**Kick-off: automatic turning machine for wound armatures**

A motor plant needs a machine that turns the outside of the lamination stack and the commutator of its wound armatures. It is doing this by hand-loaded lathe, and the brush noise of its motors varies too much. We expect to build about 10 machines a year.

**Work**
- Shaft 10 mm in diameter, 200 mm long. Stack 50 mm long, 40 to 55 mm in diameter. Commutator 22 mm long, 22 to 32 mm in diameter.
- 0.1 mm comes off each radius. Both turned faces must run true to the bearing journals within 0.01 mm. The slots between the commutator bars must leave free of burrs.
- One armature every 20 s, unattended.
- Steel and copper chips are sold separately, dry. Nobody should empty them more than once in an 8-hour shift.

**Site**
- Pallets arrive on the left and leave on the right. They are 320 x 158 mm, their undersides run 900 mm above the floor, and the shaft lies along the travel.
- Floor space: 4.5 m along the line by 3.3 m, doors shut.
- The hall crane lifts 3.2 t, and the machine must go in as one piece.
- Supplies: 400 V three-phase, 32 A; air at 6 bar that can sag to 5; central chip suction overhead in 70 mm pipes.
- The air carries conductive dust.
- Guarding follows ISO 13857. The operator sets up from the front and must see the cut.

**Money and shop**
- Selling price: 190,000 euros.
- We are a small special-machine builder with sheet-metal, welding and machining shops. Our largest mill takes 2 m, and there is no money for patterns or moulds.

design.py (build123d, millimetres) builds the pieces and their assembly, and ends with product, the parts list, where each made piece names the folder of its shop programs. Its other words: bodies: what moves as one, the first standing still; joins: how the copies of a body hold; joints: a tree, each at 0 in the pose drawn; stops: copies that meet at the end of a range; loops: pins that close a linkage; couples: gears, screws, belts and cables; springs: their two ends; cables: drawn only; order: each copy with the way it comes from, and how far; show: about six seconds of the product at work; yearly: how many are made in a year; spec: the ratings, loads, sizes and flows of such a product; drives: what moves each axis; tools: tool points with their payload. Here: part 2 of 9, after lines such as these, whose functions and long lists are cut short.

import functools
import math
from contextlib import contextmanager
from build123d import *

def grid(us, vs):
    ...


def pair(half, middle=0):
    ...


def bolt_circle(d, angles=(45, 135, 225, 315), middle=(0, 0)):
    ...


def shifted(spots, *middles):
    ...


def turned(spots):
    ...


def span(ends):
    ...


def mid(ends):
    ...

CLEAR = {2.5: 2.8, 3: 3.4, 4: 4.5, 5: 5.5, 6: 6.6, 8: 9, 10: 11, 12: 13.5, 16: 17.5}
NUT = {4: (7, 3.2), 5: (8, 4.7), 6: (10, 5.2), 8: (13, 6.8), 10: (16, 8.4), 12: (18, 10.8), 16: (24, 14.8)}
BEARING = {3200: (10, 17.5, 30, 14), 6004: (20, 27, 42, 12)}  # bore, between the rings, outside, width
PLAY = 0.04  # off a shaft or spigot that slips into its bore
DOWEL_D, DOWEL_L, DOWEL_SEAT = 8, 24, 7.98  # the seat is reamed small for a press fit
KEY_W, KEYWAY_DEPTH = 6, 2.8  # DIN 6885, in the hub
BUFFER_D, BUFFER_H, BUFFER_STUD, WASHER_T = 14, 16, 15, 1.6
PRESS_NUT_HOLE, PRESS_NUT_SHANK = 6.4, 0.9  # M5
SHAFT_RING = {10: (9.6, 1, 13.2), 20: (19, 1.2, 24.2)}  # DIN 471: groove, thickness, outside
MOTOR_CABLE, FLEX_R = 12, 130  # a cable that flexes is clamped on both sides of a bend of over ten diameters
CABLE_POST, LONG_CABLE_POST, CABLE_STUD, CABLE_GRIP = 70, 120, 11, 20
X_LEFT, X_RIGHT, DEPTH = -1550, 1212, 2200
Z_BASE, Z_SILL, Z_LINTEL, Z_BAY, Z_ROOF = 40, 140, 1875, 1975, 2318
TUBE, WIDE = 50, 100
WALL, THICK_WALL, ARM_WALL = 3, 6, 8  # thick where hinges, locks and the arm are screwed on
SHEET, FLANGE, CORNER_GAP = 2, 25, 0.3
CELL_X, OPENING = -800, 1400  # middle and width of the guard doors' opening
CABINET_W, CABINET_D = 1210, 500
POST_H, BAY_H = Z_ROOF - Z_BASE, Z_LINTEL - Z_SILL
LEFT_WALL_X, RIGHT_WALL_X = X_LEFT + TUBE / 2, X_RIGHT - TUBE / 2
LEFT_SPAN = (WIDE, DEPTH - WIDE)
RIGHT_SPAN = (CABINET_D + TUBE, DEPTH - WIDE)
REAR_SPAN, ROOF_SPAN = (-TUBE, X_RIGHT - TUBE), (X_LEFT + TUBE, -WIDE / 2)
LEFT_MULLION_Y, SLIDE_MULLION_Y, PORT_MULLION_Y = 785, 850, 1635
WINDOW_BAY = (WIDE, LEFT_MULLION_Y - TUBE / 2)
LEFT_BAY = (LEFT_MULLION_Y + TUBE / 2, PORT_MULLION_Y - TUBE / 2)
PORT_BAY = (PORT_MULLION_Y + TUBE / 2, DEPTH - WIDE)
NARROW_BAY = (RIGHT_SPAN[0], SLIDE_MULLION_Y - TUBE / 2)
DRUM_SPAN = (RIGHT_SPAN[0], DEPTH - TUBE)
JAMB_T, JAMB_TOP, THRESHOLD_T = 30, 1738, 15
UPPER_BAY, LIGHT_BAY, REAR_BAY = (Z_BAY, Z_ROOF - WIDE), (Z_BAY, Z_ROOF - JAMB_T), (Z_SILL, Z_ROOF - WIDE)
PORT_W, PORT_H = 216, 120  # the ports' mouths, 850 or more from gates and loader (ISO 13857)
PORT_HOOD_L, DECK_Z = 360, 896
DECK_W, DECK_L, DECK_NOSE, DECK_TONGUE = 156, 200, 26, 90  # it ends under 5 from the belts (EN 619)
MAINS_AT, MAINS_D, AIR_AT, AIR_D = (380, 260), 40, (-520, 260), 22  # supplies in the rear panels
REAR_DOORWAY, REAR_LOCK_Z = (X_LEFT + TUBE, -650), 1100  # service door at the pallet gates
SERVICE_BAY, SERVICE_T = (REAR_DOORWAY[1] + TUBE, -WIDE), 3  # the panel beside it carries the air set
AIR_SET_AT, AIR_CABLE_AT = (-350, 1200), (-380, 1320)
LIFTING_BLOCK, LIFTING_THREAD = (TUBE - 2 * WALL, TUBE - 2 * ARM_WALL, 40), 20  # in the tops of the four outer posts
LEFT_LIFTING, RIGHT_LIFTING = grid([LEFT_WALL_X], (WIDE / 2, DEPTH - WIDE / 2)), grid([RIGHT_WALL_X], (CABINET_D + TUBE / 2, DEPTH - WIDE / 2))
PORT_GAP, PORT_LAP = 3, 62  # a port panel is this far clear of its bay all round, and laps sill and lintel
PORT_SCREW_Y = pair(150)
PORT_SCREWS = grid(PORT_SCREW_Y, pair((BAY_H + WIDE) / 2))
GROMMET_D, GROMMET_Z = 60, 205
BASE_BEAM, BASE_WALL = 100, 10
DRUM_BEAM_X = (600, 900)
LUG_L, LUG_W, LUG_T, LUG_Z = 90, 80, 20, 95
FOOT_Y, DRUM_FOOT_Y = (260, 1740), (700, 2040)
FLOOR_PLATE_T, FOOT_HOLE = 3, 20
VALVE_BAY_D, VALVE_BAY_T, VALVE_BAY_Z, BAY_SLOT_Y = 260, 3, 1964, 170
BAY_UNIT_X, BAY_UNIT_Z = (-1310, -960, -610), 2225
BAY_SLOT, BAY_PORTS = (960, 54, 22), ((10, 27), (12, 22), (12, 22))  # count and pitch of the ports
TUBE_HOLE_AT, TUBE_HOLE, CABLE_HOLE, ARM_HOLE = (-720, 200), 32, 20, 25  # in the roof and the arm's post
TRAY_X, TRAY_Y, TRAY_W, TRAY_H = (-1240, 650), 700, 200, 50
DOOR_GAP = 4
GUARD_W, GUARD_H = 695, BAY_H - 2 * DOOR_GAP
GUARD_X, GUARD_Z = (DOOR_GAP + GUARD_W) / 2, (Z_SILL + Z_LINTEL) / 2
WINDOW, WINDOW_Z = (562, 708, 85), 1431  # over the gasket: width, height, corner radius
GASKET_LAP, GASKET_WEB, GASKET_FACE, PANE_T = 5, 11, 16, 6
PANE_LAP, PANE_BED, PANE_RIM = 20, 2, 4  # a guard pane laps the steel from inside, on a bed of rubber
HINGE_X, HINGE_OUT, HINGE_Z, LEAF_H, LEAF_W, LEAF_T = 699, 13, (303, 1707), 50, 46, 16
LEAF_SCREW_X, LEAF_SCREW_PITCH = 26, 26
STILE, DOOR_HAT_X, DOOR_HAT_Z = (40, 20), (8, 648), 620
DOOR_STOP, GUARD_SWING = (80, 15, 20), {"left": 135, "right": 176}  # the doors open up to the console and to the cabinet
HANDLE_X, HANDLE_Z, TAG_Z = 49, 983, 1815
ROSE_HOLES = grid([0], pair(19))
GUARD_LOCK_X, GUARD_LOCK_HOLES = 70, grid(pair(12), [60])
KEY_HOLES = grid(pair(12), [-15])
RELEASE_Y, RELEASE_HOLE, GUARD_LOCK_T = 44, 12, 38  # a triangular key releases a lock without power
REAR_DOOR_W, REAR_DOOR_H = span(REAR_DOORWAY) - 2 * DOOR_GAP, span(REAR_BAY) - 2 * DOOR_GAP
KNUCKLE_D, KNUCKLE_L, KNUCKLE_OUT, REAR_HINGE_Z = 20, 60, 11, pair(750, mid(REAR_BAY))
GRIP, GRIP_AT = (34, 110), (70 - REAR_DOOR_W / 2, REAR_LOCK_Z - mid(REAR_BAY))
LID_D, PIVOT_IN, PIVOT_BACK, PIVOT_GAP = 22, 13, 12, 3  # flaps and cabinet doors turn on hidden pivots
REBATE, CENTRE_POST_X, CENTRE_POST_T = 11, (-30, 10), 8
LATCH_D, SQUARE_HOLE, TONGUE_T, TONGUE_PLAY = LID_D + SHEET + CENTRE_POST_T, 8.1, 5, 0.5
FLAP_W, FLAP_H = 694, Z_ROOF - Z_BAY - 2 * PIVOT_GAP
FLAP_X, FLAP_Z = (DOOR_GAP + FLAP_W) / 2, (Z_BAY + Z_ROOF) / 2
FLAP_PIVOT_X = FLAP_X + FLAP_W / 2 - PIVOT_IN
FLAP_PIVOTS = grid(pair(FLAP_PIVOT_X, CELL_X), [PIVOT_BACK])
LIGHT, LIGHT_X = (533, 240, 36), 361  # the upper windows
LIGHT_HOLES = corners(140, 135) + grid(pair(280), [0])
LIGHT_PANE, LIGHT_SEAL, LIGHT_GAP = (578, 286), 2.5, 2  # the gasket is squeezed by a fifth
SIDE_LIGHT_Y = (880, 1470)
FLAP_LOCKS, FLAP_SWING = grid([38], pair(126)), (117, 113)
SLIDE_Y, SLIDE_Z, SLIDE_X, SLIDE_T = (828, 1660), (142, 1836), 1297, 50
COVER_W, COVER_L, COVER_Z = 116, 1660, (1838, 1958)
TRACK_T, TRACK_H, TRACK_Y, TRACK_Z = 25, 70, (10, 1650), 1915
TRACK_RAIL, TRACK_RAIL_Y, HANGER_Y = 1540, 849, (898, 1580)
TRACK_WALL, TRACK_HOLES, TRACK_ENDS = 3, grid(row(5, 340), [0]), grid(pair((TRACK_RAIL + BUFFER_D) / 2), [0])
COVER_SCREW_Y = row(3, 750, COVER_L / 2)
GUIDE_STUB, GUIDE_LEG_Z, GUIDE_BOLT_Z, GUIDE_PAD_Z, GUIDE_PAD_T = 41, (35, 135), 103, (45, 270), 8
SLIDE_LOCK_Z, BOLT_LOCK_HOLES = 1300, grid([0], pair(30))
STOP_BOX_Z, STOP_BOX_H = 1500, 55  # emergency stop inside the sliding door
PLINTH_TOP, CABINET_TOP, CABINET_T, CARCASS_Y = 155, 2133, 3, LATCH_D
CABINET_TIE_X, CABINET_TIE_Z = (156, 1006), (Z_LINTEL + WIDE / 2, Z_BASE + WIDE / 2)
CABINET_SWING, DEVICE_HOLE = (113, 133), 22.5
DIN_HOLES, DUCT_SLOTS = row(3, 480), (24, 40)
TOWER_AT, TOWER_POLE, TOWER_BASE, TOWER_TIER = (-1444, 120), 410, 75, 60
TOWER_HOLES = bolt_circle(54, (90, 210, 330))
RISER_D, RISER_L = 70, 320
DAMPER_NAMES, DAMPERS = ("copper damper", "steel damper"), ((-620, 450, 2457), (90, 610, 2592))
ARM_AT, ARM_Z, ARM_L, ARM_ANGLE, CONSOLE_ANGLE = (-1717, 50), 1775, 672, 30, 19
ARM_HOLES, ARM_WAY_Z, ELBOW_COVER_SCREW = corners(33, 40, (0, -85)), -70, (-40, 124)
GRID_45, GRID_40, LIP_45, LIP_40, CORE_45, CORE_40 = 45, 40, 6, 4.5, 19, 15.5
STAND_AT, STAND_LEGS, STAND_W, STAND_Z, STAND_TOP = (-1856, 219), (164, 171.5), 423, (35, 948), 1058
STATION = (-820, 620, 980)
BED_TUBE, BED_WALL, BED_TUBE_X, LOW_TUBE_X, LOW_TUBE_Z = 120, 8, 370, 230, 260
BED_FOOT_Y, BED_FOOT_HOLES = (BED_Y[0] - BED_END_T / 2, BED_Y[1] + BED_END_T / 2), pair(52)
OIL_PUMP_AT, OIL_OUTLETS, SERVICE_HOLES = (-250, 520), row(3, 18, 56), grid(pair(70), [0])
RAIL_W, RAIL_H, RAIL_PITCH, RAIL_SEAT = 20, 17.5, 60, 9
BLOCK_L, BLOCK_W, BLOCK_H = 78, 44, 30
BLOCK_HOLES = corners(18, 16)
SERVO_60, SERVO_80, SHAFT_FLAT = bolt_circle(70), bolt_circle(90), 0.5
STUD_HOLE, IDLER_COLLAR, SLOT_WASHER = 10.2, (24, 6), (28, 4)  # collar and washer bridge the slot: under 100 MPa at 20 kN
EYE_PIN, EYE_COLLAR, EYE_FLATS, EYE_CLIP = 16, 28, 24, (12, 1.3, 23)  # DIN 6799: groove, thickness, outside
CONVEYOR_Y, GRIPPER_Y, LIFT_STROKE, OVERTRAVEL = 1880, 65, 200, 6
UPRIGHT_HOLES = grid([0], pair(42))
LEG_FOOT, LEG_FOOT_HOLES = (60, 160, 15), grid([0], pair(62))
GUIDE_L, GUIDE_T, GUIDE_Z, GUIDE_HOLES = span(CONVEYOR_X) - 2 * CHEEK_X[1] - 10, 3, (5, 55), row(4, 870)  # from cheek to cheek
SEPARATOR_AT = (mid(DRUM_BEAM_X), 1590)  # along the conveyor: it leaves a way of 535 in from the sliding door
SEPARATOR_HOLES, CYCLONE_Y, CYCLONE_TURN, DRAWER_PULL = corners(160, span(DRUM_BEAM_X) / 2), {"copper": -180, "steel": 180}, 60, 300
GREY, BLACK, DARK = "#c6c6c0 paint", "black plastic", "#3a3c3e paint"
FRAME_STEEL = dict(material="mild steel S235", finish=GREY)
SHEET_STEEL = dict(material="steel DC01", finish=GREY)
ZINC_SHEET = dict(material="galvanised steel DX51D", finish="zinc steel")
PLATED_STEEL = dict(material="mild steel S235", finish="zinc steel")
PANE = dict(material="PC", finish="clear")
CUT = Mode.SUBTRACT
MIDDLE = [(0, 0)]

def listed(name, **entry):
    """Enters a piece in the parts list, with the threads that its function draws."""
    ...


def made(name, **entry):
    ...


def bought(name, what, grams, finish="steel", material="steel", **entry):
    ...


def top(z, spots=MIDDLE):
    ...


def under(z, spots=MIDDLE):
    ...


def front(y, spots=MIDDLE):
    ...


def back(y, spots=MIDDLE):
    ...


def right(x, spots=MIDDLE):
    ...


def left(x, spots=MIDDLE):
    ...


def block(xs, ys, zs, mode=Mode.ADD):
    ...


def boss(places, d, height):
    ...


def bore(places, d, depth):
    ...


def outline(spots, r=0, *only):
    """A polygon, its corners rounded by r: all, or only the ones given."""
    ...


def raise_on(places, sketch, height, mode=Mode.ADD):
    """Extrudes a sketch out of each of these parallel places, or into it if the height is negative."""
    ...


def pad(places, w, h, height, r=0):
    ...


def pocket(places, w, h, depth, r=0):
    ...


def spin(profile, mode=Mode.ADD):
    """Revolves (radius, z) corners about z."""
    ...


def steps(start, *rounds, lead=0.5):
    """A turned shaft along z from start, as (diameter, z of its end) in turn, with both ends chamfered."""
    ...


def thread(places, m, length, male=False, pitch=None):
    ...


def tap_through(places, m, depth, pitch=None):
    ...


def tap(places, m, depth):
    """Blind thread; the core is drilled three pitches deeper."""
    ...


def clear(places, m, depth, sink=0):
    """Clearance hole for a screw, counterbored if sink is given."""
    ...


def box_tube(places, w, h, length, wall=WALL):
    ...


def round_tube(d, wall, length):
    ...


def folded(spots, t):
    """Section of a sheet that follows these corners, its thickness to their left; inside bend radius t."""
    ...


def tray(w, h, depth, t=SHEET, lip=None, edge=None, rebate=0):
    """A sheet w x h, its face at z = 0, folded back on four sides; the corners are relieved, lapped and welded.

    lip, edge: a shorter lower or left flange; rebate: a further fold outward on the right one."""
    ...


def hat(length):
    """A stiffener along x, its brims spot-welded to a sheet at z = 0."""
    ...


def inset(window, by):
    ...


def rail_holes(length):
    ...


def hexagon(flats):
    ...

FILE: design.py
def make_lock_nut(m):
    flats, height = NUT[m]
    with BuildPart() as p:
        raise_on(top(0), hexagon(flats), height)
        boss(top(height), flats - 1.5, 0.3 * m)  # nylon insert
        bore(under(0), m, height + 0.3 * m)
    return p.part


@listed("Washer M6", bought="ISO7089 M6")
def make_washer():
    with BuildPart() as p:
        round_tube(12, 2.8, WASHER_T)
    return p.part


@listed("Press nut", bought="CLINCH M5")
def make_press_nut():
    with BuildPart() as p:
        boss(top(0), 8.7, 2)
        boss(under(0), PRESS_NUT_HOLE, PRESS_NUT_SHANK)
        bore(top(2), 5, 2 + PRESS_NUT_SHANK)
    return p.part


@listed("Dowel", bought=f"ISO2338 {DOWEL_D}x{DOWEL_L}")
def make_dowel():
    with BuildPart() as p:
        steps(0, (DOWEL_D, DOWEL_L), lead=0.8)
    return p.part


@bought("Earth stud", "weld-on earth stud M6 with contact washer and nut", 9)
def make_earth_stud():
    with BuildPart() as p:
        steps(0, (18, 4), (6, 16))
        raise_on(top(4), hexagon(NUT[6][0]), NUT[6][1])
    return p.part


def grommet(hole, wall):
    r = hole / 2
    with BuildPart() as p:
        spin([(r - 3, 2.5), (r + 2, 2.5), (r + 3, 0), (r, 0), (r, -wall), (r + 0.8, -wall), (r - 1, -wall - 3), (r - 3, -wall - 3)])
    return p.part


@bought("Tower grommet", "cable grommet 20 for 2 mm sheet", 2, "black rubber", "rubber EPDM")
def make_tower_grommet():
    return grommet(CABLE_HOLE, SHEET)


@bought("Panel grommet", "cable grommet 20 for 3 mm sheet", 2, "black rubber", "rubber EPDM")
def make_panel_grommet():
    return grommet(CABLE_HOLE, SERVICE_T)


@bought("Arm grommet", "sleeve grommet 25 x 50, through both walls of a box tube", 11, "black rubber", "rubber EPDM")
def make_arm_grommet():
    return grommet(ARM_HOLE, TUBE)


@bought("Roof grommet", "cable grommet 32 for 2 mm sheet", 4, "black rubber", "rubber EPDM")
def make_roof_grommet():
    return grommet(TUBE_HOLE, SHEET)


def make_inner_ring(number):
    d, between, _, width = BEARING[number]
    with BuildPart() as p:
        round_tube(between, (between - d) / 2, width)
    return p.part


def make_outer_ring(number):
    _, between, outside, width = BEARING[number]
    with BuildPart() as p:
        round_tube(outside, (outside - between - 0.1) / 2, width)
    return p.part


@listed("Retaining clip", bought=f"DIN6799 {EYE_CLIP[0]}")
def make_retaining_clip():
    groove, t, outside = EYE_CLIP
    with BuildPart() as p:
        round_tube(outside, (outside - groove) / 2, t)
        block((0, outside), pair(5.2), (0, t), CUT)
    return p.part


@bought("Slot washer", "heavy washer DIN 6340, 10.5 x 28 x 4, hardened", 16, "blackened steel")
def make_slot_washer():
    with BuildPart() as p:
        round_tube(SLOT_WASHER[0], (SLOT_WASHER[0] - 10.5) / 2, SLOT_WASHER[1])
    return p.part


def cable_clamp(m, post):
    """Its origin is the post's seat; the cable runs along x."""
    with BuildPart() as p:
        steps(-CABLE_STUD, (m, 1))
        thread(top(0), m, CABLE_STUD, male=True)
        raise_on(top(0), hexagon(13), post)
        boss(right(-CABLE_GRIP / 2, [(0, post)]), 22, CABLE_GRIP)
        pad(top(post - 3), CABLE_GRIP - 4, 40, 6, 3)
        boss(top(post + 3, grid([0], pair(15.5))), 7, 3)  # the screws that close its shells
        bore(right(CABLE_GRIP / 2, [(0, post)]), MOTOR_CABLE, CABLE_GRIP)
    return p.part


@bought("Cable clamp", "rubber-lined cable clamp 12 on a spacer post 70, stud M6", 95, "zinc steel")
def make_cable_clamp():
    return cable_clamp(6, CABLE_POST)


@bought("Long cable clamp", "rubber-lined cable clamp 12 on a spacer post 120, stud M8", 155, "zinc steel")
def make_long_cable_clamp():
    return cable_clamp(8, LONG_CABLE_POST)


def open_ring(d):
    groove, t, outside = SHAFT_RING[d]
    with BuildPart() as p:
        round_tube(outside, (outside - groove) / 2, t)
        block((0, outside), pair(1), (0, t), CUT)
    return p.part


@bought("Idler ring", "retaining ring DIN 471, 10 x 1", 0.4, "blackened steel")
def make_idler_ring():
    return open_ring(10)


@bought("Pinion ring", "retaining ring DIN 471, 20 x 1.2", 1.5, "blackened steel")
def make_pinion_ring():
    return open_ring(20)


def ring_groove(d, z):
    """The step of a shaft that takes a ring DIN 471 from z on."""
    return (SHAFT_RING[d][0], z + SHAFT_RING[d][1] + 0.1)


def levelling_foot(m, d, height, plain=22):
    spin([(0, 0), (d / 2, 0), (d / 2, 5), (m, 14), (m / 2, 14), (m / 2, height), (0, height)])
    raise_on(top(14), hexagon(m + 2), 8)
    thread(top(height), m, height - plain, male=True)


@bought("Machine foot", "levelling foot M16 x 150, pad 80, with a hexagon 12 on the spindle's top", 620, "zinc steel")
def make_machine_foot():
    with BuildPart() as p:
        levelling_foot(16, 80, 175)
        raise_on(top(175), hexagon(12), 12)  # it is turned from above
    return p.part


@bought("Profile foot", "levelling foot M12 x 45, pad 45, with its lock nut", 105, "zinc steel")
def make_profile_foot():
    with BuildPart() as p:
        levelling_foot(12, 45, 65, STAND_Z[0])
        raise_on(under(STAND_Z[0]), hexagon(NUT[12][0]), NUT[12][1])
    return p.part


def slot_nut(lip, length=20, holes=MIDDLE):
    """Its origin is on the profile's face, over the slot that runs along x."""
    raise_on(right(-length / 2), outline([(7, -lip), (-7, -lip), (-7, -lip - 3), (-4, -lip - 6), (4, -lip - 6), (7, -lip - 3)]), length)
    tap_through(top(-lip, holes), 8, 6)


@bought("Slot nut 8", "slot nut I8 M8", 10, "zinc steel")
def make_slot_nut_8():
    with BuildPart() as p:
        slot_nut(LIP_40)
    return p.part


@bought("Slot bar", "slot nut bar I8, 2670 long, tapped M8 at 870", 1560, "zinc steel")
def make_slot_bar():
    with BuildPart() as p:
        slot_nut(LIP_40, GUIDE_L - 60, grid(GUIDE_HOLES, [0]))
    return p.part


@bought("Slot nut 10", "slot nut B10 M8", 10, "zinc steel")
def make_slot_nut_10():
    with BuildPart() as p:
        slot_nut(LIP_45)
    return p.part


def rail_section(grow=0):
    half = [(RAIL_W / 2, 0), (RAIL_W / 2, 5), (6.5, 8.5), (6.5, 10.5), (RAIL_W / 2, 14), (RAIL_W / 2, RAIL_H + grow)]
    return outline([(u + grow, v) for u, v in half] + [(-u - grow, v) for u, v in half[::-1]])


def profile_rail(length):
    """Rail 20, along x about its middle, its foot on z = 0."""
    with BuildPart() as p:
        raise_on(right(-length / 2), rail_section(), length)
        holes = top(RAIL_H, grid(rail_holes(length), [0]))
        bore(holes, 6, RAIL_H)
        bore(holes, 9.5, RAIL_H - RAIL_SEAT)
    return p.part


@bought("Guide block", "linear guide block 20, square, with wipers and grease nipple", 300)
def make_guide_block():
    with BuildPart() as p:
        block(pair(26), pair(BLOCK_W / 2), (4.6, BLOCK_H))
        block(pair(BLOCK_L / 2), pair(BLOCK_W / 2 - 1), (4.6, BLOCK_H - 1))
        raise_on(right(-BLOCK_L / 2), rail_section(0.04), BLOCK_L, CUT)
        tap_through(top(BLOCK_H, BLOCK_HOLES), 5, 8)
    return p.part


@bought("Buffer", "stop pin 14 x 16, steel 8.8 in a polyurethane sleeve, stud M10", 20, "#c9a227 plastic")
def make_buffer():
    with BuildPart() as p:
        steps(-BUFFER_STUD, (10, 0), (BUFFER_D, BUFFER_H))
        raise_on(top(BUFFER_H), hexagon(5), -4, CUT)
        thread(top(0), 10, BUFFER_STUD, male=True)
    return p.part


def servo_case(size, spigot, holes, m, shaft, length):
    """The flange's seat is z = 0, the shaft points up, the plug for power and encoder stands toward +y."""
    with BuildPart() as p:
        pad(under(0), size, size, length, 4)
        pocket(under(-length, [(u * 1.1, v * 1.1) for u, v in holes]), 3.4 * m, 3.4 * m, length - 8)
        boss(top(0), spigot - PLAY, 3)
        clear(under(-8, holes), m, 8)
        bore(top(3), shaft + 0.1, 33)
        pad(back(size / 2, [(0, 18 - length)]), 20, 22, 14, 3)
    return p.part


SERVO_400 = "servo motor 60, 400 W, 1.27 N m, 3000 rpm, multi-turn absolute encoder, one-cable connection"


@bought("Servo case", SERVO_400, 1330, "black paint", "aluminium")
def make_servo_case():
    return servo_case(60, 50, SERVO_60, 5, 14, 115)


@bought("Servo shaft", SERVO_400, 70)
def make_servo_shaft():
    with BuildPart() as p:
        steps(-30, (14, 30))
        block(pair(7), (7 - SHAFT_FLAT, 7), (12, 30), CUT)
    return p.part


def keyway(d, start, end):
    """Keyway 6 wide in a hub, toward +x: keyed hub 19 or 20."""
    block((0, d / 2 + KEYWAY_DEPTH), pair(KEY_W / 2), (start, end), CUT)


def key(d, start, end):
    block((0, d / 2 + 2.5), pair((KEY_W - PLAY) / 2), (start, end))


# ================================================================ enclosure frame
# Posts stand on z = 0 about their middle; rails lie about their middle.
HINGE_POST_Z = [z - LEAF_H / 2 + dz - Z_BASE for z in HINGE_Z for dz in pair(LEAF_SCREW_PITCH / 2)]


def rail_along_x(length, w=TUBE, h=WIDE, wall=WALL):
    box_tube(right(-length / 2), w, h, length, wall)


def rail_along_y(length, w=TUBE, h=WIDE, wall=WALL):
    box_tube(back(-length / 2), w, h, length, wall)


@made("Arm post", **FRAME_STEEL)
def make_arm_post():
    with BuildPart() as p:
        box_tube(top(0), TUBE, WIDE, POST_H, ARM_WALL)
        tap_through(front(-WIDE / 2, grid([0], HINGE_POST_Z)), 6, ARM_WALL)
        tap_through(left(-TUBE / 2, shifted(ARM_HOLES, (0, ARM_Z - Z_BASE))), 8, ARM_WALL)
        bore(left(-TUBE / 2, [(0, ARM_Z + ARM_WAY_Z - Z_BASE)]), ARM_HOLE, TUBE)
    return p.part


@made("Door post", **FRAME_STEEL)
def make_door_post():
    with BuildPart() as p:
        box_tube(top(0), WIDE, TUBE, POST_H, THICK_WALL)
        tap_through(front(-TUBE / 2, grid([(TUBE - WIDE) / 2], HINGE_POST_Z)), 6, THICK_WALL)
        bore(front(-TUBE / 2, [(0, GROMMET_Z - Z_BASE)]), GROMMET_D, TUBE)
    return p.part


@made("Corner post", **FRAME_STEEL)
def make_corner_post():
    with BuildPart() as p:
        box_tube(top(0), TUBE, WIDE, POST_H)
    return p.part


@made("Side post", **FRAME_STEEL)
def make_side_post():
    with BuildPart() as p:
        box_tube(top(0), TUBE, TUBE, POST_H)
    return p.part


@made("Mullion", **FRAME_STEEL)
def make_mullion():
    with BuildPart() as p:
        box_tube(top(0), TUBE, TUBE, BAY_H)
    return p.part


@made("Lock mullion", **FRAME_STEEL)
def make_lock_mullion():
    with BuildPart() as p:
        box_tube(top(0), TUBE, TUBE, BAY_H, THICK_WALL)
        tap_through(front(-TUBE / 2, shifted(BOLT_LOCK_HOLES, (0, SLIDE_LOCK_Z - Z_SILL))), 5, THICK_WALL)
        tap_through(left(-TUBE / 2, shifted(UPRIGHT_HOLES, (0, STOP_BOX_Z - Z_SILL))), 5, THICK_WALL)
    return p.part


@made("Latch post", **FRAME_STEEL)
def make_latch_post():
    slot = (-TUBE / 2 - DOOR_GAP - KEY_DROP, REAR_LOCK_Z - Z_SILL)
    with BuildPart() as p:
        box_tube(top(0), TUBE, TUBE, span(REAR_BAY), THICK_WALL)
        tap_through(front(-TUBE / 2, shifted(turned(GUARD_LOCK_HOLES), slot)), 5, THICK_WALL)
        bore(front(-TUBE / 2, shifted([(RELEASE_Y, 0)], slot)), RELEASE_HOLE, TUBE)
    return p.part


@made("Lifting block", **FRAME_STEEL)
def make_lifting_block():
    """Takes a swivel hoist ring M20 of 2.5 t while the machine is moved."""
    with BuildPart() as p:
        pad(under(0), *LIFTING_BLOCK)
        tap_through(top(0), LIFTING_THREAD, LIFTING_BLOCK[2])
    return p.part


@made("Door rail", **FRAME_STEEL)
def make_door_rail():
    with BuildPart() as p:
        rail_along_x(OPENING)
    return p.part


KEY_DROP = 20  # the guard lock's slot under the door's top edge
LINTEL_LOCK_HOLES = shifted(GUARD_LOCK_HOLES, *grid(pair(GUARD_LOCK_X), [-WIDE / 2 - DOOR_GAP - KEY_DROP]))


@made("Front lintel", **FRAME_STEEL)
def make_front_lintel():
    with BuildPart() as p:
        rail_along_x(OPENING, wall=THICK_WALL)
        tap_through(back(TUBE / 2, LINTEL_LOCK_HOLES), 5, THICK_WALL)
        tap_through(top(WIDE / 2, grid(pair(FLAP_PIVOT_X), [PIVOT_BACK - TUBE / 2])), 5, THICK_WALL)
    return p.part


@made("Door stop", **FRAME_STEEL)
def make_door_stop():
    """Both guard doors shut on it, short of their locks; its origin is under the gap, on the doors' face."""
    with BuildPart() as p:
        pad(top(0, [(0, FLANGE + DOOR_STOP[1] / 2)]), *DOOR_STOP)
    return p.part


@made("Front top rail", **FRAME_STEEL)
def make_front_top_rail():
    with BuildPart() as p:
        rail_along_x(OPENING, TUBE, JAMB_T)
    return p.part


def port_screws(ends):
    return [(mid(PORT_BAY) + y - mid(ends), 0) for y in PORT_SCREW_Y]


@made("Left rail", **FRAME_STEEL)
def make_left_rail():
    with BuildPart() as p:
        rail_along_y(span(LEFT_SPAN))
        tap_through(left(-TUBE / 2, port_screws(LEFT_SPAN)), 5, WALL)
    return p.part


@made("Waist rail", **FRAME_STEEL)
def make_waist_rail():
    with BuildPart() as p:
        rail_along_y(span(WINDOW_BAY), TUBE - FLANGE, TUBE, 2)
    return p.part


@made("Right sill", **FRAME_STEEL)
def make_right_sill():
    with BuildPart() as p:
        rail_along_y(span(RIGHT_SPAN), wall=THICK_WALL)
        tap_through(right(TUBE / 2, [(y - mid(RIGHT_SPAN), GUIDE_BOLT_Z - Z_BASE - WIDE / 2) for y in (SLIDE_MULLION_Y, PORT_MULLION_Y)]), 6, THICK_WALL)
        tap_through(right(TUBE / 2, port_screws(RIGHT_SPAN)), 5, THICK_WALL)
    return p.part


@made("Right lintel", **FRAME_STEEL)
def make_right_lintel():
    with BuildPart() as p:
        rail_along_y(span(RIGHT_SPAN))
        tap_through(right(TUBE / 2, port_screws(RIGHT_SPAN)), 5, WALL)
    return p.part


@made("Right top rail", **FRAME_STEEL)
def make_right_top_rail():
    with BuildPart() as p:
        rail_along_y(span(RIGHT_SPAN), TUBE, JAMB_T)
    return p.part


@made("Rear rail", **FRAME_STEEL)
def make_rear_rail():
    with BuildPart() as p:
        rail_along_x(span(REAR_SPAN))
    return p.part


@made("Cabinet rail", **FRAME_STEEL)
def make_cabinet_rail():
    with BuildPart() as p:
        rail_along_x(span(REAR_SPAN), wall=THICK_WALL)
        tap_through(front(-TUBE / 2, [(x - mid(REAR_SPAN), 0) for x in CABINET_TIE_X]), 6, THICK_WALL)
    return p.part


@made("Cabinet sill", **FRAME_STEEL)
def make_cabinet_sill():
    with BuildPart() as p:
        rail_along_x(span(REAR_SPAN))
        clear(back(TUBE / 2, [(x - mid(REAR_SPAN), 0) for x in CABINET_TIE_X]), 6, TUBE, TUBE - WALL)
    return p.part


@made("Recess rail", **FRAME_STEEL)
def make_recess_rail():
    with BuildPart() as p:
        rail_along_y(CABINET_D - TUBE)
    return p.part


@made("Roof beam", **FRAME_STEEL)
def make_roof_beam():
    """A second one lies under it, and carries the edges of both floor plates in the service aisle."""
    with BuildPart() as p:
        rail_along_y(span(DRUM_SPAN), WIDE, TUBE)
    return p.part


@made("Roof rail", **FRAME_STEEL)
def make_roof_rail():
    with BuildPart() as p:
        rail_along_x(span(ROOF_SPAN), TUBE, TUBE)
    return p.part


@made("Bed beam", **FRAME_STEEL)
def make_bed_beam():
    with BuildPart() as p:
        rail_along_y(DEPTH - 2 * TUBE, BASE_BEAM, BASE_BEAM, BASE_WALL)
        tap_through(top(BASE_BEAM / 2, [(0, STATION[1] + y + dy - DEPTH / 2) for y in BED_FOOT_Y for dy in BED_FOOT_HOLES]), 10, BASE_WALL)
        tap_through(top(BASE_BEAM / 2, shifted(LEG_FOOT_HOLES, (0, CONVEYOR_Y - DEPTH / 2)) + [(0, TRAY_Y - DEPTH / 2)]), 8, BASE_WALL)
    return p.part


@made("Drum beam", **FRAME_STEEL)
def make_drum_beam():
    with BuildPart() as p:
        rail_along_y(span(DRUM_SPAN), BASE_BEAM, BASE_BEAM, BASE_WALL)
        along = {y for _, y in shifted(turned(SEPARATOR_HOLES), SEPARATOR_AT) + shifted(LEG_FOOT_HOLES, (0, CONVEYOR_Y)) + [(0, TRAY_Y)]}
        tap_through(top(BASE_BEAM / 2, [(0, y - mid(DRUM_SPAN)) for y in sorted(along)]), 8, BASE_WALL)
    return p.part


@made("Foot lug", **FRAME_STEEL)
def make_foot_lug():
    with BuildPart() as p:
        pad(top(0), LUG_L, LUG_W, LUG_T)
        tap_through(top(LUG_T), 16, LUG_T)
    return p.part


@made("Jamb", **FRAME_STEEL)
def make_jamb():
    with BuildPart() as p:
        box_tube(top(0), JAMB_T, TUBE, JAMB_TOP - Z_SILL)
    return p.part


@made("Jamb head", **FRAME_STEEL)
def make_jamb_head():
    with BuildPart() as p:
        tray(PORT_MULLION_Y - SLIDE_MULLION_Y + TUBE, SLIDE_Z[1] - JAMB_TOP, JAMB_T)
    return p.part


@made("Threshold", **FRAME_STEEL)
def make_threshold():
    """Closes the gap between the sill and the sliding door."""
    with BuildPart() as p:
        pad(under(0), JAMB_T, PORT_MULLION_Y - SLIDE_MULLION_Y - TUBE, THRESHOLD_T)
    return p.part


@made("Track bar", **FRAME_STEEL)
def make_track_bar():
    """Its origin is under the rail's middle."""
    crown = COVER_Z[1] - SHEET - TRACK_Z
    with BuildPart() as p:
        block([y - TRACK_RAIL_Y for y in TRACK_Y], (crown - TRACK_H, crown), (-TRACK_T, 0))
        tap(top(0, TRACK_HOLES), 6, 16)
        tap_through(top(0, TRACK_ENDS), 10, TRACK_T)
        tap(back(crown, [(y - TRACK_RAIL_Y, -TRACK_T / 2) for y in COVER_SCREW_Y]), 5, 12)
    return p.part


# ================================================================ panels and roof
def plain_panel(w, h):
    with BuildPart() as p:
        tray(w, h, FLANGE)
    return p.part


def cut_window(spot, size=WINDOW):
    raise_on(top(0, [spot]), inset(size, GASKET_LAP), -SHEET, CUT)


@made("Window panel", **SHEET_STEEL)
def make_window_panel():
    with BuildPart() as p:
        tray(span(WINDOW_BAY), BAY_H, FLANGE)
        cut_window((0, WINDOW_Z - GUARD_Z))
    return p.part


@made("Left panel", **SHEET_STEEL)
def make_left_panel():
    return plain_panel(span(LEFT_BAY), BAY_H)


@made("Port panel", **SHEET_STEEL)
def make_port_panel():
    """Its flanges stand in the bay; its face is screwed from outside to sill and lintel. The conveyor's end can pass through its opening."""
    side, flanged = span(PORT_BAY) / 2 - PORT_GAP, BAY_H - 2 * PORT_GAP
    with BuildPart() as p:
        raise_on(front(flanged / 2), folded([(side, -FLANGE), (side, 0), (-side, 0), (-side, -FLANGE)], SHEET), flanged)
        pad(under(0), 2 * (side - 2 * SHEET) - 1, BAY_H + 2 * PORT_LAP, SHEET, 6)
        pocket(top(0, [(0, DECK_Z - GUARD_Z)]), PORT_W, 2 * PORT_H, SHEET, SHEET)
        bore(top(0, PORT_SCREWS), CLEAR[6], SHEET)
    return p.part


@made("Narrow panel", **SHEET_STEEL)
def make_narrow_panel():
    return plain_panel(span(NARROW_BAY), BAY_H)


def on_rear(bay, *spots):
    return [(mid(bay) - x, z - mid(REAR_BAY)) for x, z in spots]


@made("Drum rear panel", **SHEET_STEEL)
def make_drum_rear_panel():
    with BuildPart() as p:
        tray(span(REAR_SPAN), span(REAR_BAY), FLANGE)
        bore(top(0, on_rear(REAR_SPAN, MAINS_AT)), MAINS_D + 0.5, SHEET)
    return p.part


@made("Panel stiffener", **SHEET_STEEL)
def make_panel_stiffener():
    return hat(span(REAR_BAY) - 18)


@made("Port hood", **SHEET_STEEL)
def make_port_hood():
    """Keeps an arm from the gates and the loader; its origin is level with the deck at its outer end."""
    side, crown = PORT_W / 2 + SHEET, PORT_H + SHEET
    with BuildPart() as p:
        raise_on(top(0), folded([(side, 0), (side, crown), (-side, crown), (-side, 0)], SHEET), -PORT_HOOD_L)
    return p.part


@made("Port deck", **SHEET_STEEL)
def make_port_deck():
    """Nip guard: it lies over the conveyor's end and leaves only the belts' upper runs free; its apron closes the port under them."""
    half, relief = [(DECK_W / 2, DECK_NOSE / 2), (DECK_W / 2, DECK_NOSE), (DECK_TONGUE / 2, DECK_NOSE), (DECK_TONGUE / 2, DECK_L)], 2 * SHEET + 0.5
    apron = [(PORT_W / 2 - CORNER_GAP, -PORT_H), (PORT_W / 2 - CORNER_GAP, 0), (DECK_W / 2 + SHEET, 0), (DECK_W / 2 + SHEET, -relief)]
    with BuildPart() as p:
        raise_on(right(-DECK_W / 2), folded([(DECK_NOSE - SHEET, 0), (0, 0), (0, -PORT_H / 2)], SHEET), DECK_W)
        raise_on(top(0), outline(half + [(-u, v) for u, v in half[::-1]], SHEET), -SHEET)
        raise_on(front(0), outline(apron + [(-u, v) for u, v in apron[::-1]], SHEET, apron[0], (-apron[0][0], -PORT_H)), -SHEET)
    return p.part


@bought("Mains inlet", "bulkhead power connector M40, 5-pole 400 V 32 A, mains inlet with cord grip", 380, "zinc steel", "zinc")
def make_mains_inlet():
    with BuildPart() as p:
        steps(-55, (24, -40), (34, -14), (MAINS_D, 0), (52, 5), (44, 32))
        thread(top(0), MAINS_D, 14, male=True, pitch=1.5)
        bore(top(32), 36, 24)
        boss(top(8, bolt_circle(20, range(18, 360, 72))), 4, 18)
    return p.part


@bought("Inlet nut", "thin nut M40 x 1.5", 25, "zinc steel")
def make_inlet_nut():
    with BuildPart() as p:
        raise_on(top(0), hexagon(46), 5)
        tap_through(top(5), MAINS_D, 5, 1.5)
    return p.part


@bought("Air inlet", "bulkhead fitting M22 x 1.5, port G1/2, for tube 10", 110, "brass", "brass CW617N")
def make_air_inlet():
    with BuildPart() as p:
        steps(-40, (20, -14), (AIR_D, 0))
        thread(top(0), AIR_D, 14, male=True, pitch=1.5)
        raise_on(top(0), hexagon(30), 22)
        tap_through(top(22), 20.96, 15, 1.814)  # G1/2 port
        bore(top(22), 11, 62)
    return p.part


@made("Left upper panel", **SHEET_STEEL)
def make_left_upper_panel():
    return plain_panel(span(LEFT_SPAN), span(UPPER_BAY))


@made("Cell rear panel", **SHEET_STEEL)
def make_cell_rear_panel():
    with BuildPart() as p:
        tray(span(SERVICE_BAY), span(REAR_BAY), FLANGE, SERVICE_T)
        bore(top(0, on_rear(SERVICE_BAY, AIR_AT)), AIR_D + 0.5, SERVICE_T)
        bore(top(0, on_rear(SERVICE_BAY, AIR_CABLE_AT)), CABLE_HOLE, SERVICE_T)
        tap_through(top(0, shifted(SERVICE_HOLES, *on_rear(SERVICE_BAY, AIR_SET_AT))), 6, SERVICE_T)
    return p.part


@made("Right upper panel", **SHEET_STEEL)
def make_right_upper_panel():
    with BuildPart() as p:
        tray(span(RIGHT_SPAN), span(LIGHT_BAY), FLANGE)
        for y in SIDE_LIGHT_Y:
            cut_window((y - mid(RIGHT_SPAN), 0), LIGHT)
    return p.part


@made("Cell roof", **SHEET_STEEL)
def make_cell_roof():
    """Its origin is its front right corner."""
    with BuildPart() as p:
        block((X_LEFT, 0), (0, DEPTH), (0, SHEET))
        bore(top(SHEET, [DAMPERS[0][:2]]), RISER_D + 0.4, SHEET)
        bore(top(SHEET, [TOWER_AT]), CABLE_HOLE, SHEET)
        bore(top(SHEET, [TUBE_HOLE_AT]), TUBE_HOLE, SHEET)
        tap_through(top(SHEET, shifted(TOWER_HOLES, TOWER_AT)), 4, SHEET)
        bore(top(SHEET, FLAP_PIVOTS), PRESS_NUT_HOLE, SHEET)
        bore(top(SHEET, LEFT_LIFTING), LIFTING_THREAD + 2, SHEET)
    return p.part


@made("Drum roof", **SHEET_STEEL)
def make_drum_roof():
    """Its origin is its front left corner."""
    with BuildPart() as p:
        block((0, X_RIGHT), (0, DEPTH - CABINET_D), (0, SHEET))
        bore(top(SHEET, [(DAMPERS[1][0], DAMPERS[1][1] - CABINET_D)]), RISER_D + 0.4, SHEET)
        bore(top(SHEET, shifted(RIGHT_LIFTING, (0, -CABINET_D))), LIFTING_THREAD + 2, SHEET)
    return p.part


LUG_OUT = (BASE_BEAM + LUG_L) / 2
CELL_FEET, DRUM_FEET = grid(pair(BED_TUBE_X + LUG_OUT, STATION[0]), FOOT_Y), grid([DRUM_BEAM_X[1] + LUG_OUT], DRUM_FOOT_Y)


def floor_plate(xs, front_edge, feet):
    """Closes the base against chips and hands; it ends under the middle of the sills."""
    with BuildPart() as p:
        block(xs, (front_edge + TUBE / 2, DEPTH - TUBE / 2), (-FLOOR_PLATE_T, 0))
        bore(top(0, feet), FOOT_HOLE, FLOOR_PLATE_T)
    return p.part


@made("Cell floor", **SHEET_STEEL)
def make_cell_floor():
    return floor_plate((LEFT_WALL_X, -TUBE / 2), 0, CELL_FEET)


@made("Drum floor", **SHEET_STEEL)
def make_drum_floor():
    return floor_plate((-TUBE / 2, RIGHT_WALL_X), CABINET_D, DRUM_FEET)


@made("Valve bay", **SHEET_STEEL)
def make_valve_bay():
    """Floor and back wall of the bay behind the flaps; its origin is the middle of the floor's front edge."""
    with BuildPart() as p:
        raise_on(right(-OPENING / 2), folded([(0, 0), (VALVE_BAY_D, 0), (VALVE_BAY_D, Z_ROOF - VALVE_BAY_Z)], VALVE_BAY_T), OPENING)
        tap_through(back(VALVE_BAY_D, [(BAY_UNIT_X[1] - CELL_X + x, BAY_UNIT_Z - VALVE_BAY_Z) for x in DIN_HOLES]), 5, VALVE_BAY_T)
        raise_on(top(0, [(BAY_UNIT_X[1] - CELL_X, BAY_SLOT_Y)]), inset(BAY_SLOT, 0), VALVE_BAY_T, CUT)
        bore(under(0, grid(pair(GUARD_LOCK_X), [GUARD_LOCK_T / 2])), RELEASE_HOLE, VALVE_BAY_T)  # for the key that releases the guard locks
    return p.part

@bought("Slot grommet", "grommet strip for 3 mm sheet, joined to a ring", 90, "black rubber", "rubber EPDM")
def make_slot_grommet():
    with BuildPart() as p:
        raise_on(top(0) + top(-VALVE_BAY_T - 1.5), inset(BAY_SLOT, -6), 1.5)
        raise_on(top(0), inset(BAY_SLOT, 0), -VALVE_BAY_T)
        raise_on(top(1.5), inset(BAY_SLOT, 2), -VALVE_BAY_T - 3, CUT)
    return p.part


@bought("Post grommet", "membrane grommet 60", 14, "#4a4d4a rubber", "rubber EPDM")
def make_post_grommet():
    r = GROMMET_D / 2
    with BuildPart() as p:
        spin([(0, -1), (0, 0), (r - 4, 0), (r - 2, 3), (r + 4, 3), (r + 5, 0), (r, 0), (r, -THICK_WALL), (r + 0.8, -THICK_WALL), (r - 1, -10), (r - 4, -10), (r - 4, -1)])
    return p.part


# ================================================================ doors and windows
def guard_door(hand):
    """hand: -1 hinged on the left, 1 on the right."""
    with BuildPart() as p:
        tray(GUARD_W, GUARD_H, FLANGE)
        cut_window((0, WINDOW_Z - GUARD_Z))
        leaves = [(hand * (HINGE_X - LEAF_SCREW_X - GUARD_X), z + LEAF_H / 2 - GUARD_Z) for z in HINGE_Z]
        clear(top(0, shifted(grid([0], pair(LEAF_SCREW_PITCH / 2)), *leaves)), 6, SHEET)
        clear(back(GUARD_H / 2, shifted(KEY_HOLES, (hand * (GUARD_LOCK_X - GUARD_X), 0))), 5, SHEET)
        if hand > 0:
            handle = (HANDLE_X - GUARD_X, HANDLE_Z - GUARD_Z)
            bore(top(0, [handle]), 16, SHEET)
            clear(top(0, shifted(ROSE_HOLES, handle)), 4, SHEET)
    return p.part


@made("Left guard door", **SHEET_STEEL)
def make_left_guard_door():
    return guard_door(-1)


@made("Right guard door", **SHEET_STEEL)
def make_right_guard_door():
    return guard_door(1)


@made("Hinge stile", **FRAME_STEEL)
def make_hinge_stile():
    length = GUARD_H - 10
    with BuildPart() as p:
        pad(top(-length / 2), *STILE, length)
        tap(front(-STILE[1] / 2, [(0, z + LEAF_H / 2 + dz - GUARD_Z) for z in HINGE_Z for dz in pair(LEAF_SCREW_PITCH / 2)]), 6, 12)
    return p.part


@made("Door stiffener", **SHEET_STEEL)
def make_door_stiffener():
    return hat(span(DOOR_HAT_X))


@made("Rear door", **SHEET_STEEL)
def make_rear_door():
    """Its hinges lie toward +x."""
    with BuildPart() as p:
        tray(REAR_DOOR_W, REAR_DOOR_H, FLANGE)
        pocket(top(0, [GRIP_AT]), *GRIP, SHEET, 4)
        clear(left(-REAR_DOOR_W / 2, shifted(KEY_HOLES, (GRIP_AT[1], 0))), 5, SHEET)
    return p.part


@bought("Door grip", "snap-in recessed grip 34 x 110 for 2 mm sheet", 25, BLACK, "PA6")
def make_door_grip():
    w, h = GRIP
    with BuildPart() as p:
        pad(top(0), w + 10, h + 10, 2, 8)
        pad(under(0), w, h, 22, 4)
        pad(under(-SHEET), w + 1.2, h / 2, 2)
        pocket(top(0), w - 4, h - 4, 20, 2)
        pocket(top(2, [(4, 0)]), w - 12, h - 4, 2, 2)
    return p.part


WELD_HINGE = "weld-on hinge 20 x 120 with pin 12 and brass washer"


def knuckle(hand):
    """The pin's axis runs along y; this half lies toward hand x and -hand y."""
    boss(back(min(0, -hand * KNUCKLE_L), [(0, KNUCKLE_OUT)]), KNUCKLE_D, KNUCKLE_L)
    block((hand * DOOR_GAP / 2, hand * KNUCKLE_D), (0, -hand * KNUCKLE_L), (0, KNUCKLE_OUT))


@bought("Pin knuckle", WELD_HINGE, 230, GREY, "mild steel S235")
def make_pin_knuckle():
    with BuildPart() as p:
        knuckle(1)
        boss(back(0, [(0, KNUCKLE_OUT)]), 11.9, 40)
    return p.part


@bought("Door knuckle", WELD_HINGE, 160, GREY, "mild steel S235")
def make_door_knuckle():
    with BuildPart() as p:
        knuckle(-1)
        bore(front(0, [(0, KNUCKLE_OUT)]), 12, 44)
    return p.part


@bought("Window gasket", "offset glazing profile, EPDM, for 2 mm sheet and a 6 mm pane that laps it by 20, joined to a ring", 640, "black rubber", "rubber EPDM")
def make_window_gasket():
    """Its bed is bonded to sheet and pane with polyurethane, so that the pane can't be pushed in; a blow from inside goes into the steel."""
    edge, depth = GASKET_LAP - PANE_LAP, PANE_BED + PANE_T + 3
    with BuildPart() as p:
        raise_on(top(0), inset(WINDOW, 0), 4)
        raise_on(top(0), inset(WINDOW, GASKET_LAP), -SHEET)
        raise_on(top(-SHEET), inset(WINDOW, edge - PANE_RIM), -depth)
        raise_on(top(-SHEET - PANE_BED), inset(WINDOW, edge), -PANE_T, CUT)
        raise_on(top(-SHEET - PANE_BED), inset(WINDOW, edge + 2 * PANE_RIM), -depth, CUT)
        raise_on(top(4), inset(WINDOW, GASKET_FACE), -12, CUT)
    return p.part


@bought("Side gasket", "glazing profile, EPDM, for 2 mm sheet and 6 mm pane, joined to a small ring", 260, "black rubber", "rubber EPDM")
def make_side_gasket():
    with BuildPart() as p:
        raise_on(top(0), inset(LIGHT, 0), 4)
        raise_on(top(0), inset(LIGHT, GASKET_LAP), -SHEET)
        raise_on(top(-SHEET), inset(LIGHT, 0), -PANE_T)
        raise_on(top(1), inset(LIGHT, GASKET_WEB), -PANE_T, CUT)
        raise_on(top(4), inset(LIGHT, GASKET_FACE), -12, CUT)
    return p.part


def ring_pane(size, edge):
    with BuildPart() as p:
        raise_on(top(0), inset(size, edge), -PANE_T)
    return p.part


@made("Side pane", **PANE)
def make_side_pane():
    return ring_pane(LIGHT, GASKET_WEB)


@made("Window pane", **PANE)
def make_window_pane():
    return ring_pane(WINDOW, GASKET_LAP - PANE_LAP)


@bought("Light gasket", "edge profile with sealing flange, EPDM, joined to a ring", 130, "black rubber", "rubber EPDM")
def make_light_gasket():
    with BuildPart() as p:
        raise_on(top(0), inset(LIGHT, 0), 3)
        raise_on(top(0), inset(LIGHT, GASKET_LAP), -SHEET)
        pad(under(-SHEET), *LIGHT_PANE, LIGHT_SEAL, 10)
        raise_on(top(3), inset(LIGHT, GASKET_WEB), -3 - SHEET - LIGHT_SEAL, CUT)
        clear(top(-SHEET, LIGHT_HOLES), 4, LIGHT_SEAL)
    return p.part


@made("Light pane", **PANE)
def make_light_pane():
    with BuildPart() as p:
        pad(under(0), *LIGHT_PANE, PANE_T, 10)
        clear(top(0, LIGHT_HOLES), 4, PANE_T)
    return p.part


@made("Light frame", **ZINC_SHEET)
def make_light_frame():
    with BuildPart() as p:
        pad(under(0), *LIGHT_PANE, 3, 10)
        raise_on(top(0), inset(LIGHT, 0), -3, CUT)
        tap_through(top(0, LIGHT_HOLES), 4, 3)
    return p.part


def hinge_leaf(hand):
    """The pin's axis runs along y, HINGE_OUT above the seat; the leaf lies toward hand x."""
    pad(top(0, [(hand * LEAF_W / 2, 0)]), LEAF_W, LEAF_H, LEAF_T, 4)
    boss(back(-LEAF_H / 2, [(0, HINGE_OUT)]), 22, LEAF_H)
    clear(top(LEAF_T, grid([hand * LEAF_SCREW_X], pair(LEAF_SCREW_PITCH / 2))), 6, LEAF_T, 7)


def pin_leaf(hand):
    with BuildPart() as p:
        hinge_leaf(hand)
        boss(back(LEAF_H / 2, [(0, HINGE_OUT)]), 9.9, 35)
    return p.part


HINGE = "lift-off hinge 92 x 100, die-cast zinc"


@bought("Left pin leaf", HINGE, 210, "black paint", "zinc")
def make_left_pin_leaf():
    return pin_leaf(-1)


@bought("Right pin leaf", HINGE, 210, "black paint", "zinc")
def make_right_pin_leaf():
    return pin_leaf(1)


@bought("Door leaf", HINGE, 180, "black paint", "zinc")
def make_door_leaf():
    with BuildPart() as p:
        hinge_leaf(1)
        bore(back(LEAF_H / 2, [(0, HINGE_OUT)]), 10, LEAF_H)
    return p.part


LEVER = "lever handle with rose, detent and tongue"


@bought("Handle rose", LEVER, 40, BLACK, "PA6-GF30")
def make_handle_rose():
    with BuildPart() as p:
        pad(top(0), 32, 58, 10, 15)
        bore(top(10), 12, 10)
        tap_through(under(0, ROSE_HOLES), 4, 8)
    return p.part


def latch_spindle(back_face, start):
    """A spindle of 12 that ends in a square for the tongue, behind the door's flange."""
    square = TONGUE_T - 0.3
    boss(under(start), 11.9, start + back_face)
    pad(under(-back_face), 8, 8, square)
    tap_through(under(-back_face - square), 5, 10)


@bought("Handle lever", LEVER, 120, BLACK, "PA6-GF30")
def make_handle_lever():
    with BuildPart() as p:
        with BuildLine():
            Spline((0, 0, 42), (70, -4, 46), (138, 0, 42), tangents=((1, 0, 0), (1, 0.15, -0.15)))
        with BuildSketch(Plane((0, 0, 42), (0, 1, 0), (1, 0, 0))):
            Ellipse(10, 8)
        sweep()
        steps(10, (26, 54), lead=3)
        latch_spindle(FLANGE + TONGUE_PLAY, 10)
    return p.part


def tongue(reach, tail=10):
    with BuildPart() as p:
        pad(under(0, [((tail - reach) / 2, 0)]), reach + tail, 20, TONGUE_T, 6)
        pocket(top(0), SQUARE_HOLE, SQUARE_HOLE, TONGUE_T)
    return p.part


@made("Handle tongue", **PLATED_STEEL)
def make_handle_tongue():
    """Its tail is the lever that opens the door from inside."""
    return tongue(HANDLE_X + 16, 100)


@made("Lock tongue", **PLATED_STEEL)
def make_lock_tongue():
    return tongue(FLAP_LOCKS[0][0] + 12)


def escape_button(place):
    """Pressed from inside, it frees the door without power and opens both safety channels."""
    boss([place], 14, 12)
    boss([place * Pos(0, 0, 12)], 30, 6)


@bought("Guard lock", "guard locking switch 24 V, spring to lock, two channels, with escape release and auxiliary release by key", 480, "#b3261e plastic", "PA6-GF30")
def make_guard_lock():
    """Its origin is the key slot, on the seat."""
    with BuildPart() as p:
        pad(top(0, [(0, 45)]), 40, 130, GUARD_LOCK_T, 3)
        escape_button(Pos(0, 30, GUARD_LOCK_T))
        bore(under(0, [(0, RELEASE_Y)]) + back(110, [(0, GUARD_LOCK_T / 2)]), 10, 5)  # auxiliary release
        pocket(top(GUARD_LOCK_T), 24, 6, GUARD_LOCK_T)
        clear(top(GUARD_LOCK_T, GUARD_LOCK_HOLES), 5, GUARD_LOCK_T, 14)
    return p.part


@bought("Guard key", "actuator key for guard locking switch, with lock-out eye", 40)
def make_guard_key():
    """Its origin is on the door's face at its top edge."""
    with BuildPart() as p:
        block(pair(20), (-KEY_DROP - 4, -SHEET), (-23, -7))
        block(pair(7), pair(1.5, -KEY_DROP), (-TUBE - 24, -23))
        bore(back(1.5 - KEY_DROP, [(0, -TUBE - 12)]), 7, 3)  # a fitter's padlock here keeps the key out of its lock
        tap_through(back(-SHEET, KEY_HOLES), 5, 10)
    return p.part


@bought("Bolt lock", "guard lock for sliding doors, 24 V, solenoid bolt, two channels, with escape release", 510, "#b3261e plastic", "PA6-GF30")
def make_bolt_lock():
    face = TUBE / 2 + JAMB_T
    with BuildPart() as p:
        block((-TUBE / 2, face), pair(45), (0, 40))
        boss(right(face, [(0, 20)]), 10, 2)
        escape_button(left(-TUBE / 2, [(0, 20)])[0])
        clear(top(40, BOLT_LOCK_HOLES), 5, 40, 16)
    return p.part


@bought("Bolt keeper", "coded keeper for the guard lock, on a bracket, with lock-out eye", 220, "aluminium", "aluminium")
def make_bolt_keeper():
    """Its origin is on the inside of the door's rear flange."""
    bolt = PORT_MULLION_Y - TUBE / 2 - 20 - SLIDE_Y[1] + SHEET
    with BuildPart() as p:
        block(pair(8), (bolt, 0), pair(20))
        block((-SLIDE_T / 2, 8), pair(20, bolt), pair(20))
        bore(left(-SLIDE_T / 2, [(bolt, 0)]), 14, 14)
        bore(top(20, [(7 - SLIDE_T / 2, bolt)]), 8, 40)  # a fitter's padlock here keeps the bolt out
        tap_through(back(0, grid([0], pair(12))), 5, 10)
    return p.part


@bought("Stop box", "surface box for an emergency stop 22, with two contacts, 24 V", 160, "#e6c217 plastic", "PC")
def make_stop_box():
    with BuildPart() as p:
        pad(top(0), 30, 100, 6, 4)
        pad(top(0), TUBE, 68, STOP_BOX_H, 5)
        tap_through(top(STOP_BOX_H), 22, 20, 1)
        clear(top(6, UPRIGHT_HOLES), 5, 6)
    return p.part


@bought("Door tag", "engraved plastic tag 85 x 38, self-adhesive", 5, BLACK, "ABS")
def make_door_tag():
    with BuildPart() as p:
        pad(top(0), 85, 38, 1.5, 2)
    return p.part


def pivoted_lid(w, h, hand, edge=None):
    tray(w, h, LID_D, edge=edge, rebate=REBATE if hand < 0 else 0)
    pivot = [(hand * (w / 2 - PIVOT_IN), -PIVOT_BACK)]
    bore(back(h / 2, pivot) + front(-h / 2, pivot), 8, SHEET)


def flap(hand):
    with BuildPart() as p:
        pivoted_lid(FLAP_W, FLAP_H, hand)
        middle = (hand * (LIGHT_X - FLAP_X), 0)
        cut_window(middle, LIGHT)
        clear(top(0, shifted(LIGHT_HOLES, middle)), 4, SHEET)
        if hand > 0:
            bore(top(0, shifted(FLAP_LOCKS, (-FLAP_X, 0))), DEVICE_HOLE, SHEET)
    return p.part


@made("Left flap", **SHEET_STEEL)
def make_left_flap():
    return flap(-1)


@made("Right flap", **SHEET_STEEL)
def make_right_flap():
    return flap(1)


@made("Flap post", **FRAME_STEEL)
def make_flap_post():
    """Both flaps shut on it and the tongues turn behind it; its origin is under the gap, on the flaps' face."""
    with BuildPart() as p:
        block(CENTRE_POST_X, (LATCH_D - CENTRE_POST_T, LATCH_D), (0, Z_ROOF - Z_BAY))
    return p.part


@bought("Pivot bush", "flanged plain bush 6 x 8 x 10", 1, BLACK, "acetal (POM)")
def make_pivot_bush():
    """Its flange is caught between the door and the frame."""
    with BuildPart() as p:
        spin([(3, 0.1), (6, 0.1), (6, PIVOT_GAP), (4.02, PIVOT_GAP), (4.02, 9.8), (3, 9.8)])
    return p.part


def shoulder_screw(length, threaded):
    shoulder = length + 0.2
    with BuildPart() as p:
        steps(-threaded, (5, 0), (5.94, shoulder), (10, shoulder + 4.5))
        raise_on(top(shoulder + 4.5), hexagon(3), -2.5, CUT)
        thread(top(0), 5, threaded, male=True)
    return p.part


@bought("Pivot screw", "shoulder screw 6 x 12, M5", 6, "blackened steel")
def make_pivot_screw():
    return shoulder_screw(12, 5)


@bought("Hinge pin", "screw-in hinge pin 6 x 10, M8 x 1", 7, "zinc steel")
def make_hinge_pin():
    with BuildPart() as p:
        steps(-CABINET_T - 10, (5.94, -CABINET_T), (8, 0), (11, 5))
        raise_on(top(5), hexagon(4), -3, CUT)
        thread(top(0), 8, CABINET_T, male=True, pitch=1)
    return p.part


QUARTER_TURN = "quarter-turn lock 22 with detent"


@bought("Lock barrel", QUARTER_TURN, 30, "black paint", "zinc")
def make_lock_barrel():
    with BuildPart() as p:
        steps(-LATCH_D, (22, 0), (28, 4))
        thread(top(0), 22, LATCH_D, male=True, pitch=1.5)
        bore(top(4), 12, LATCH_D + 4)
        bore(top(4), 18, 8)
    return p.part


def lock_insert(back_face):
    with BuildPart() as p:
        boss(top(-4), 17.8, 2)
        pad(top(-2), 8, 8, 5)
        latch_spindle(back_face, -4)
    return p.part


@bought("Lock insert", QUARTER_TURN, 20, "black paint", "zinc")
def make_lock_insert():
    return lock_insert(LATCH_D + TONGUE_PLAY)
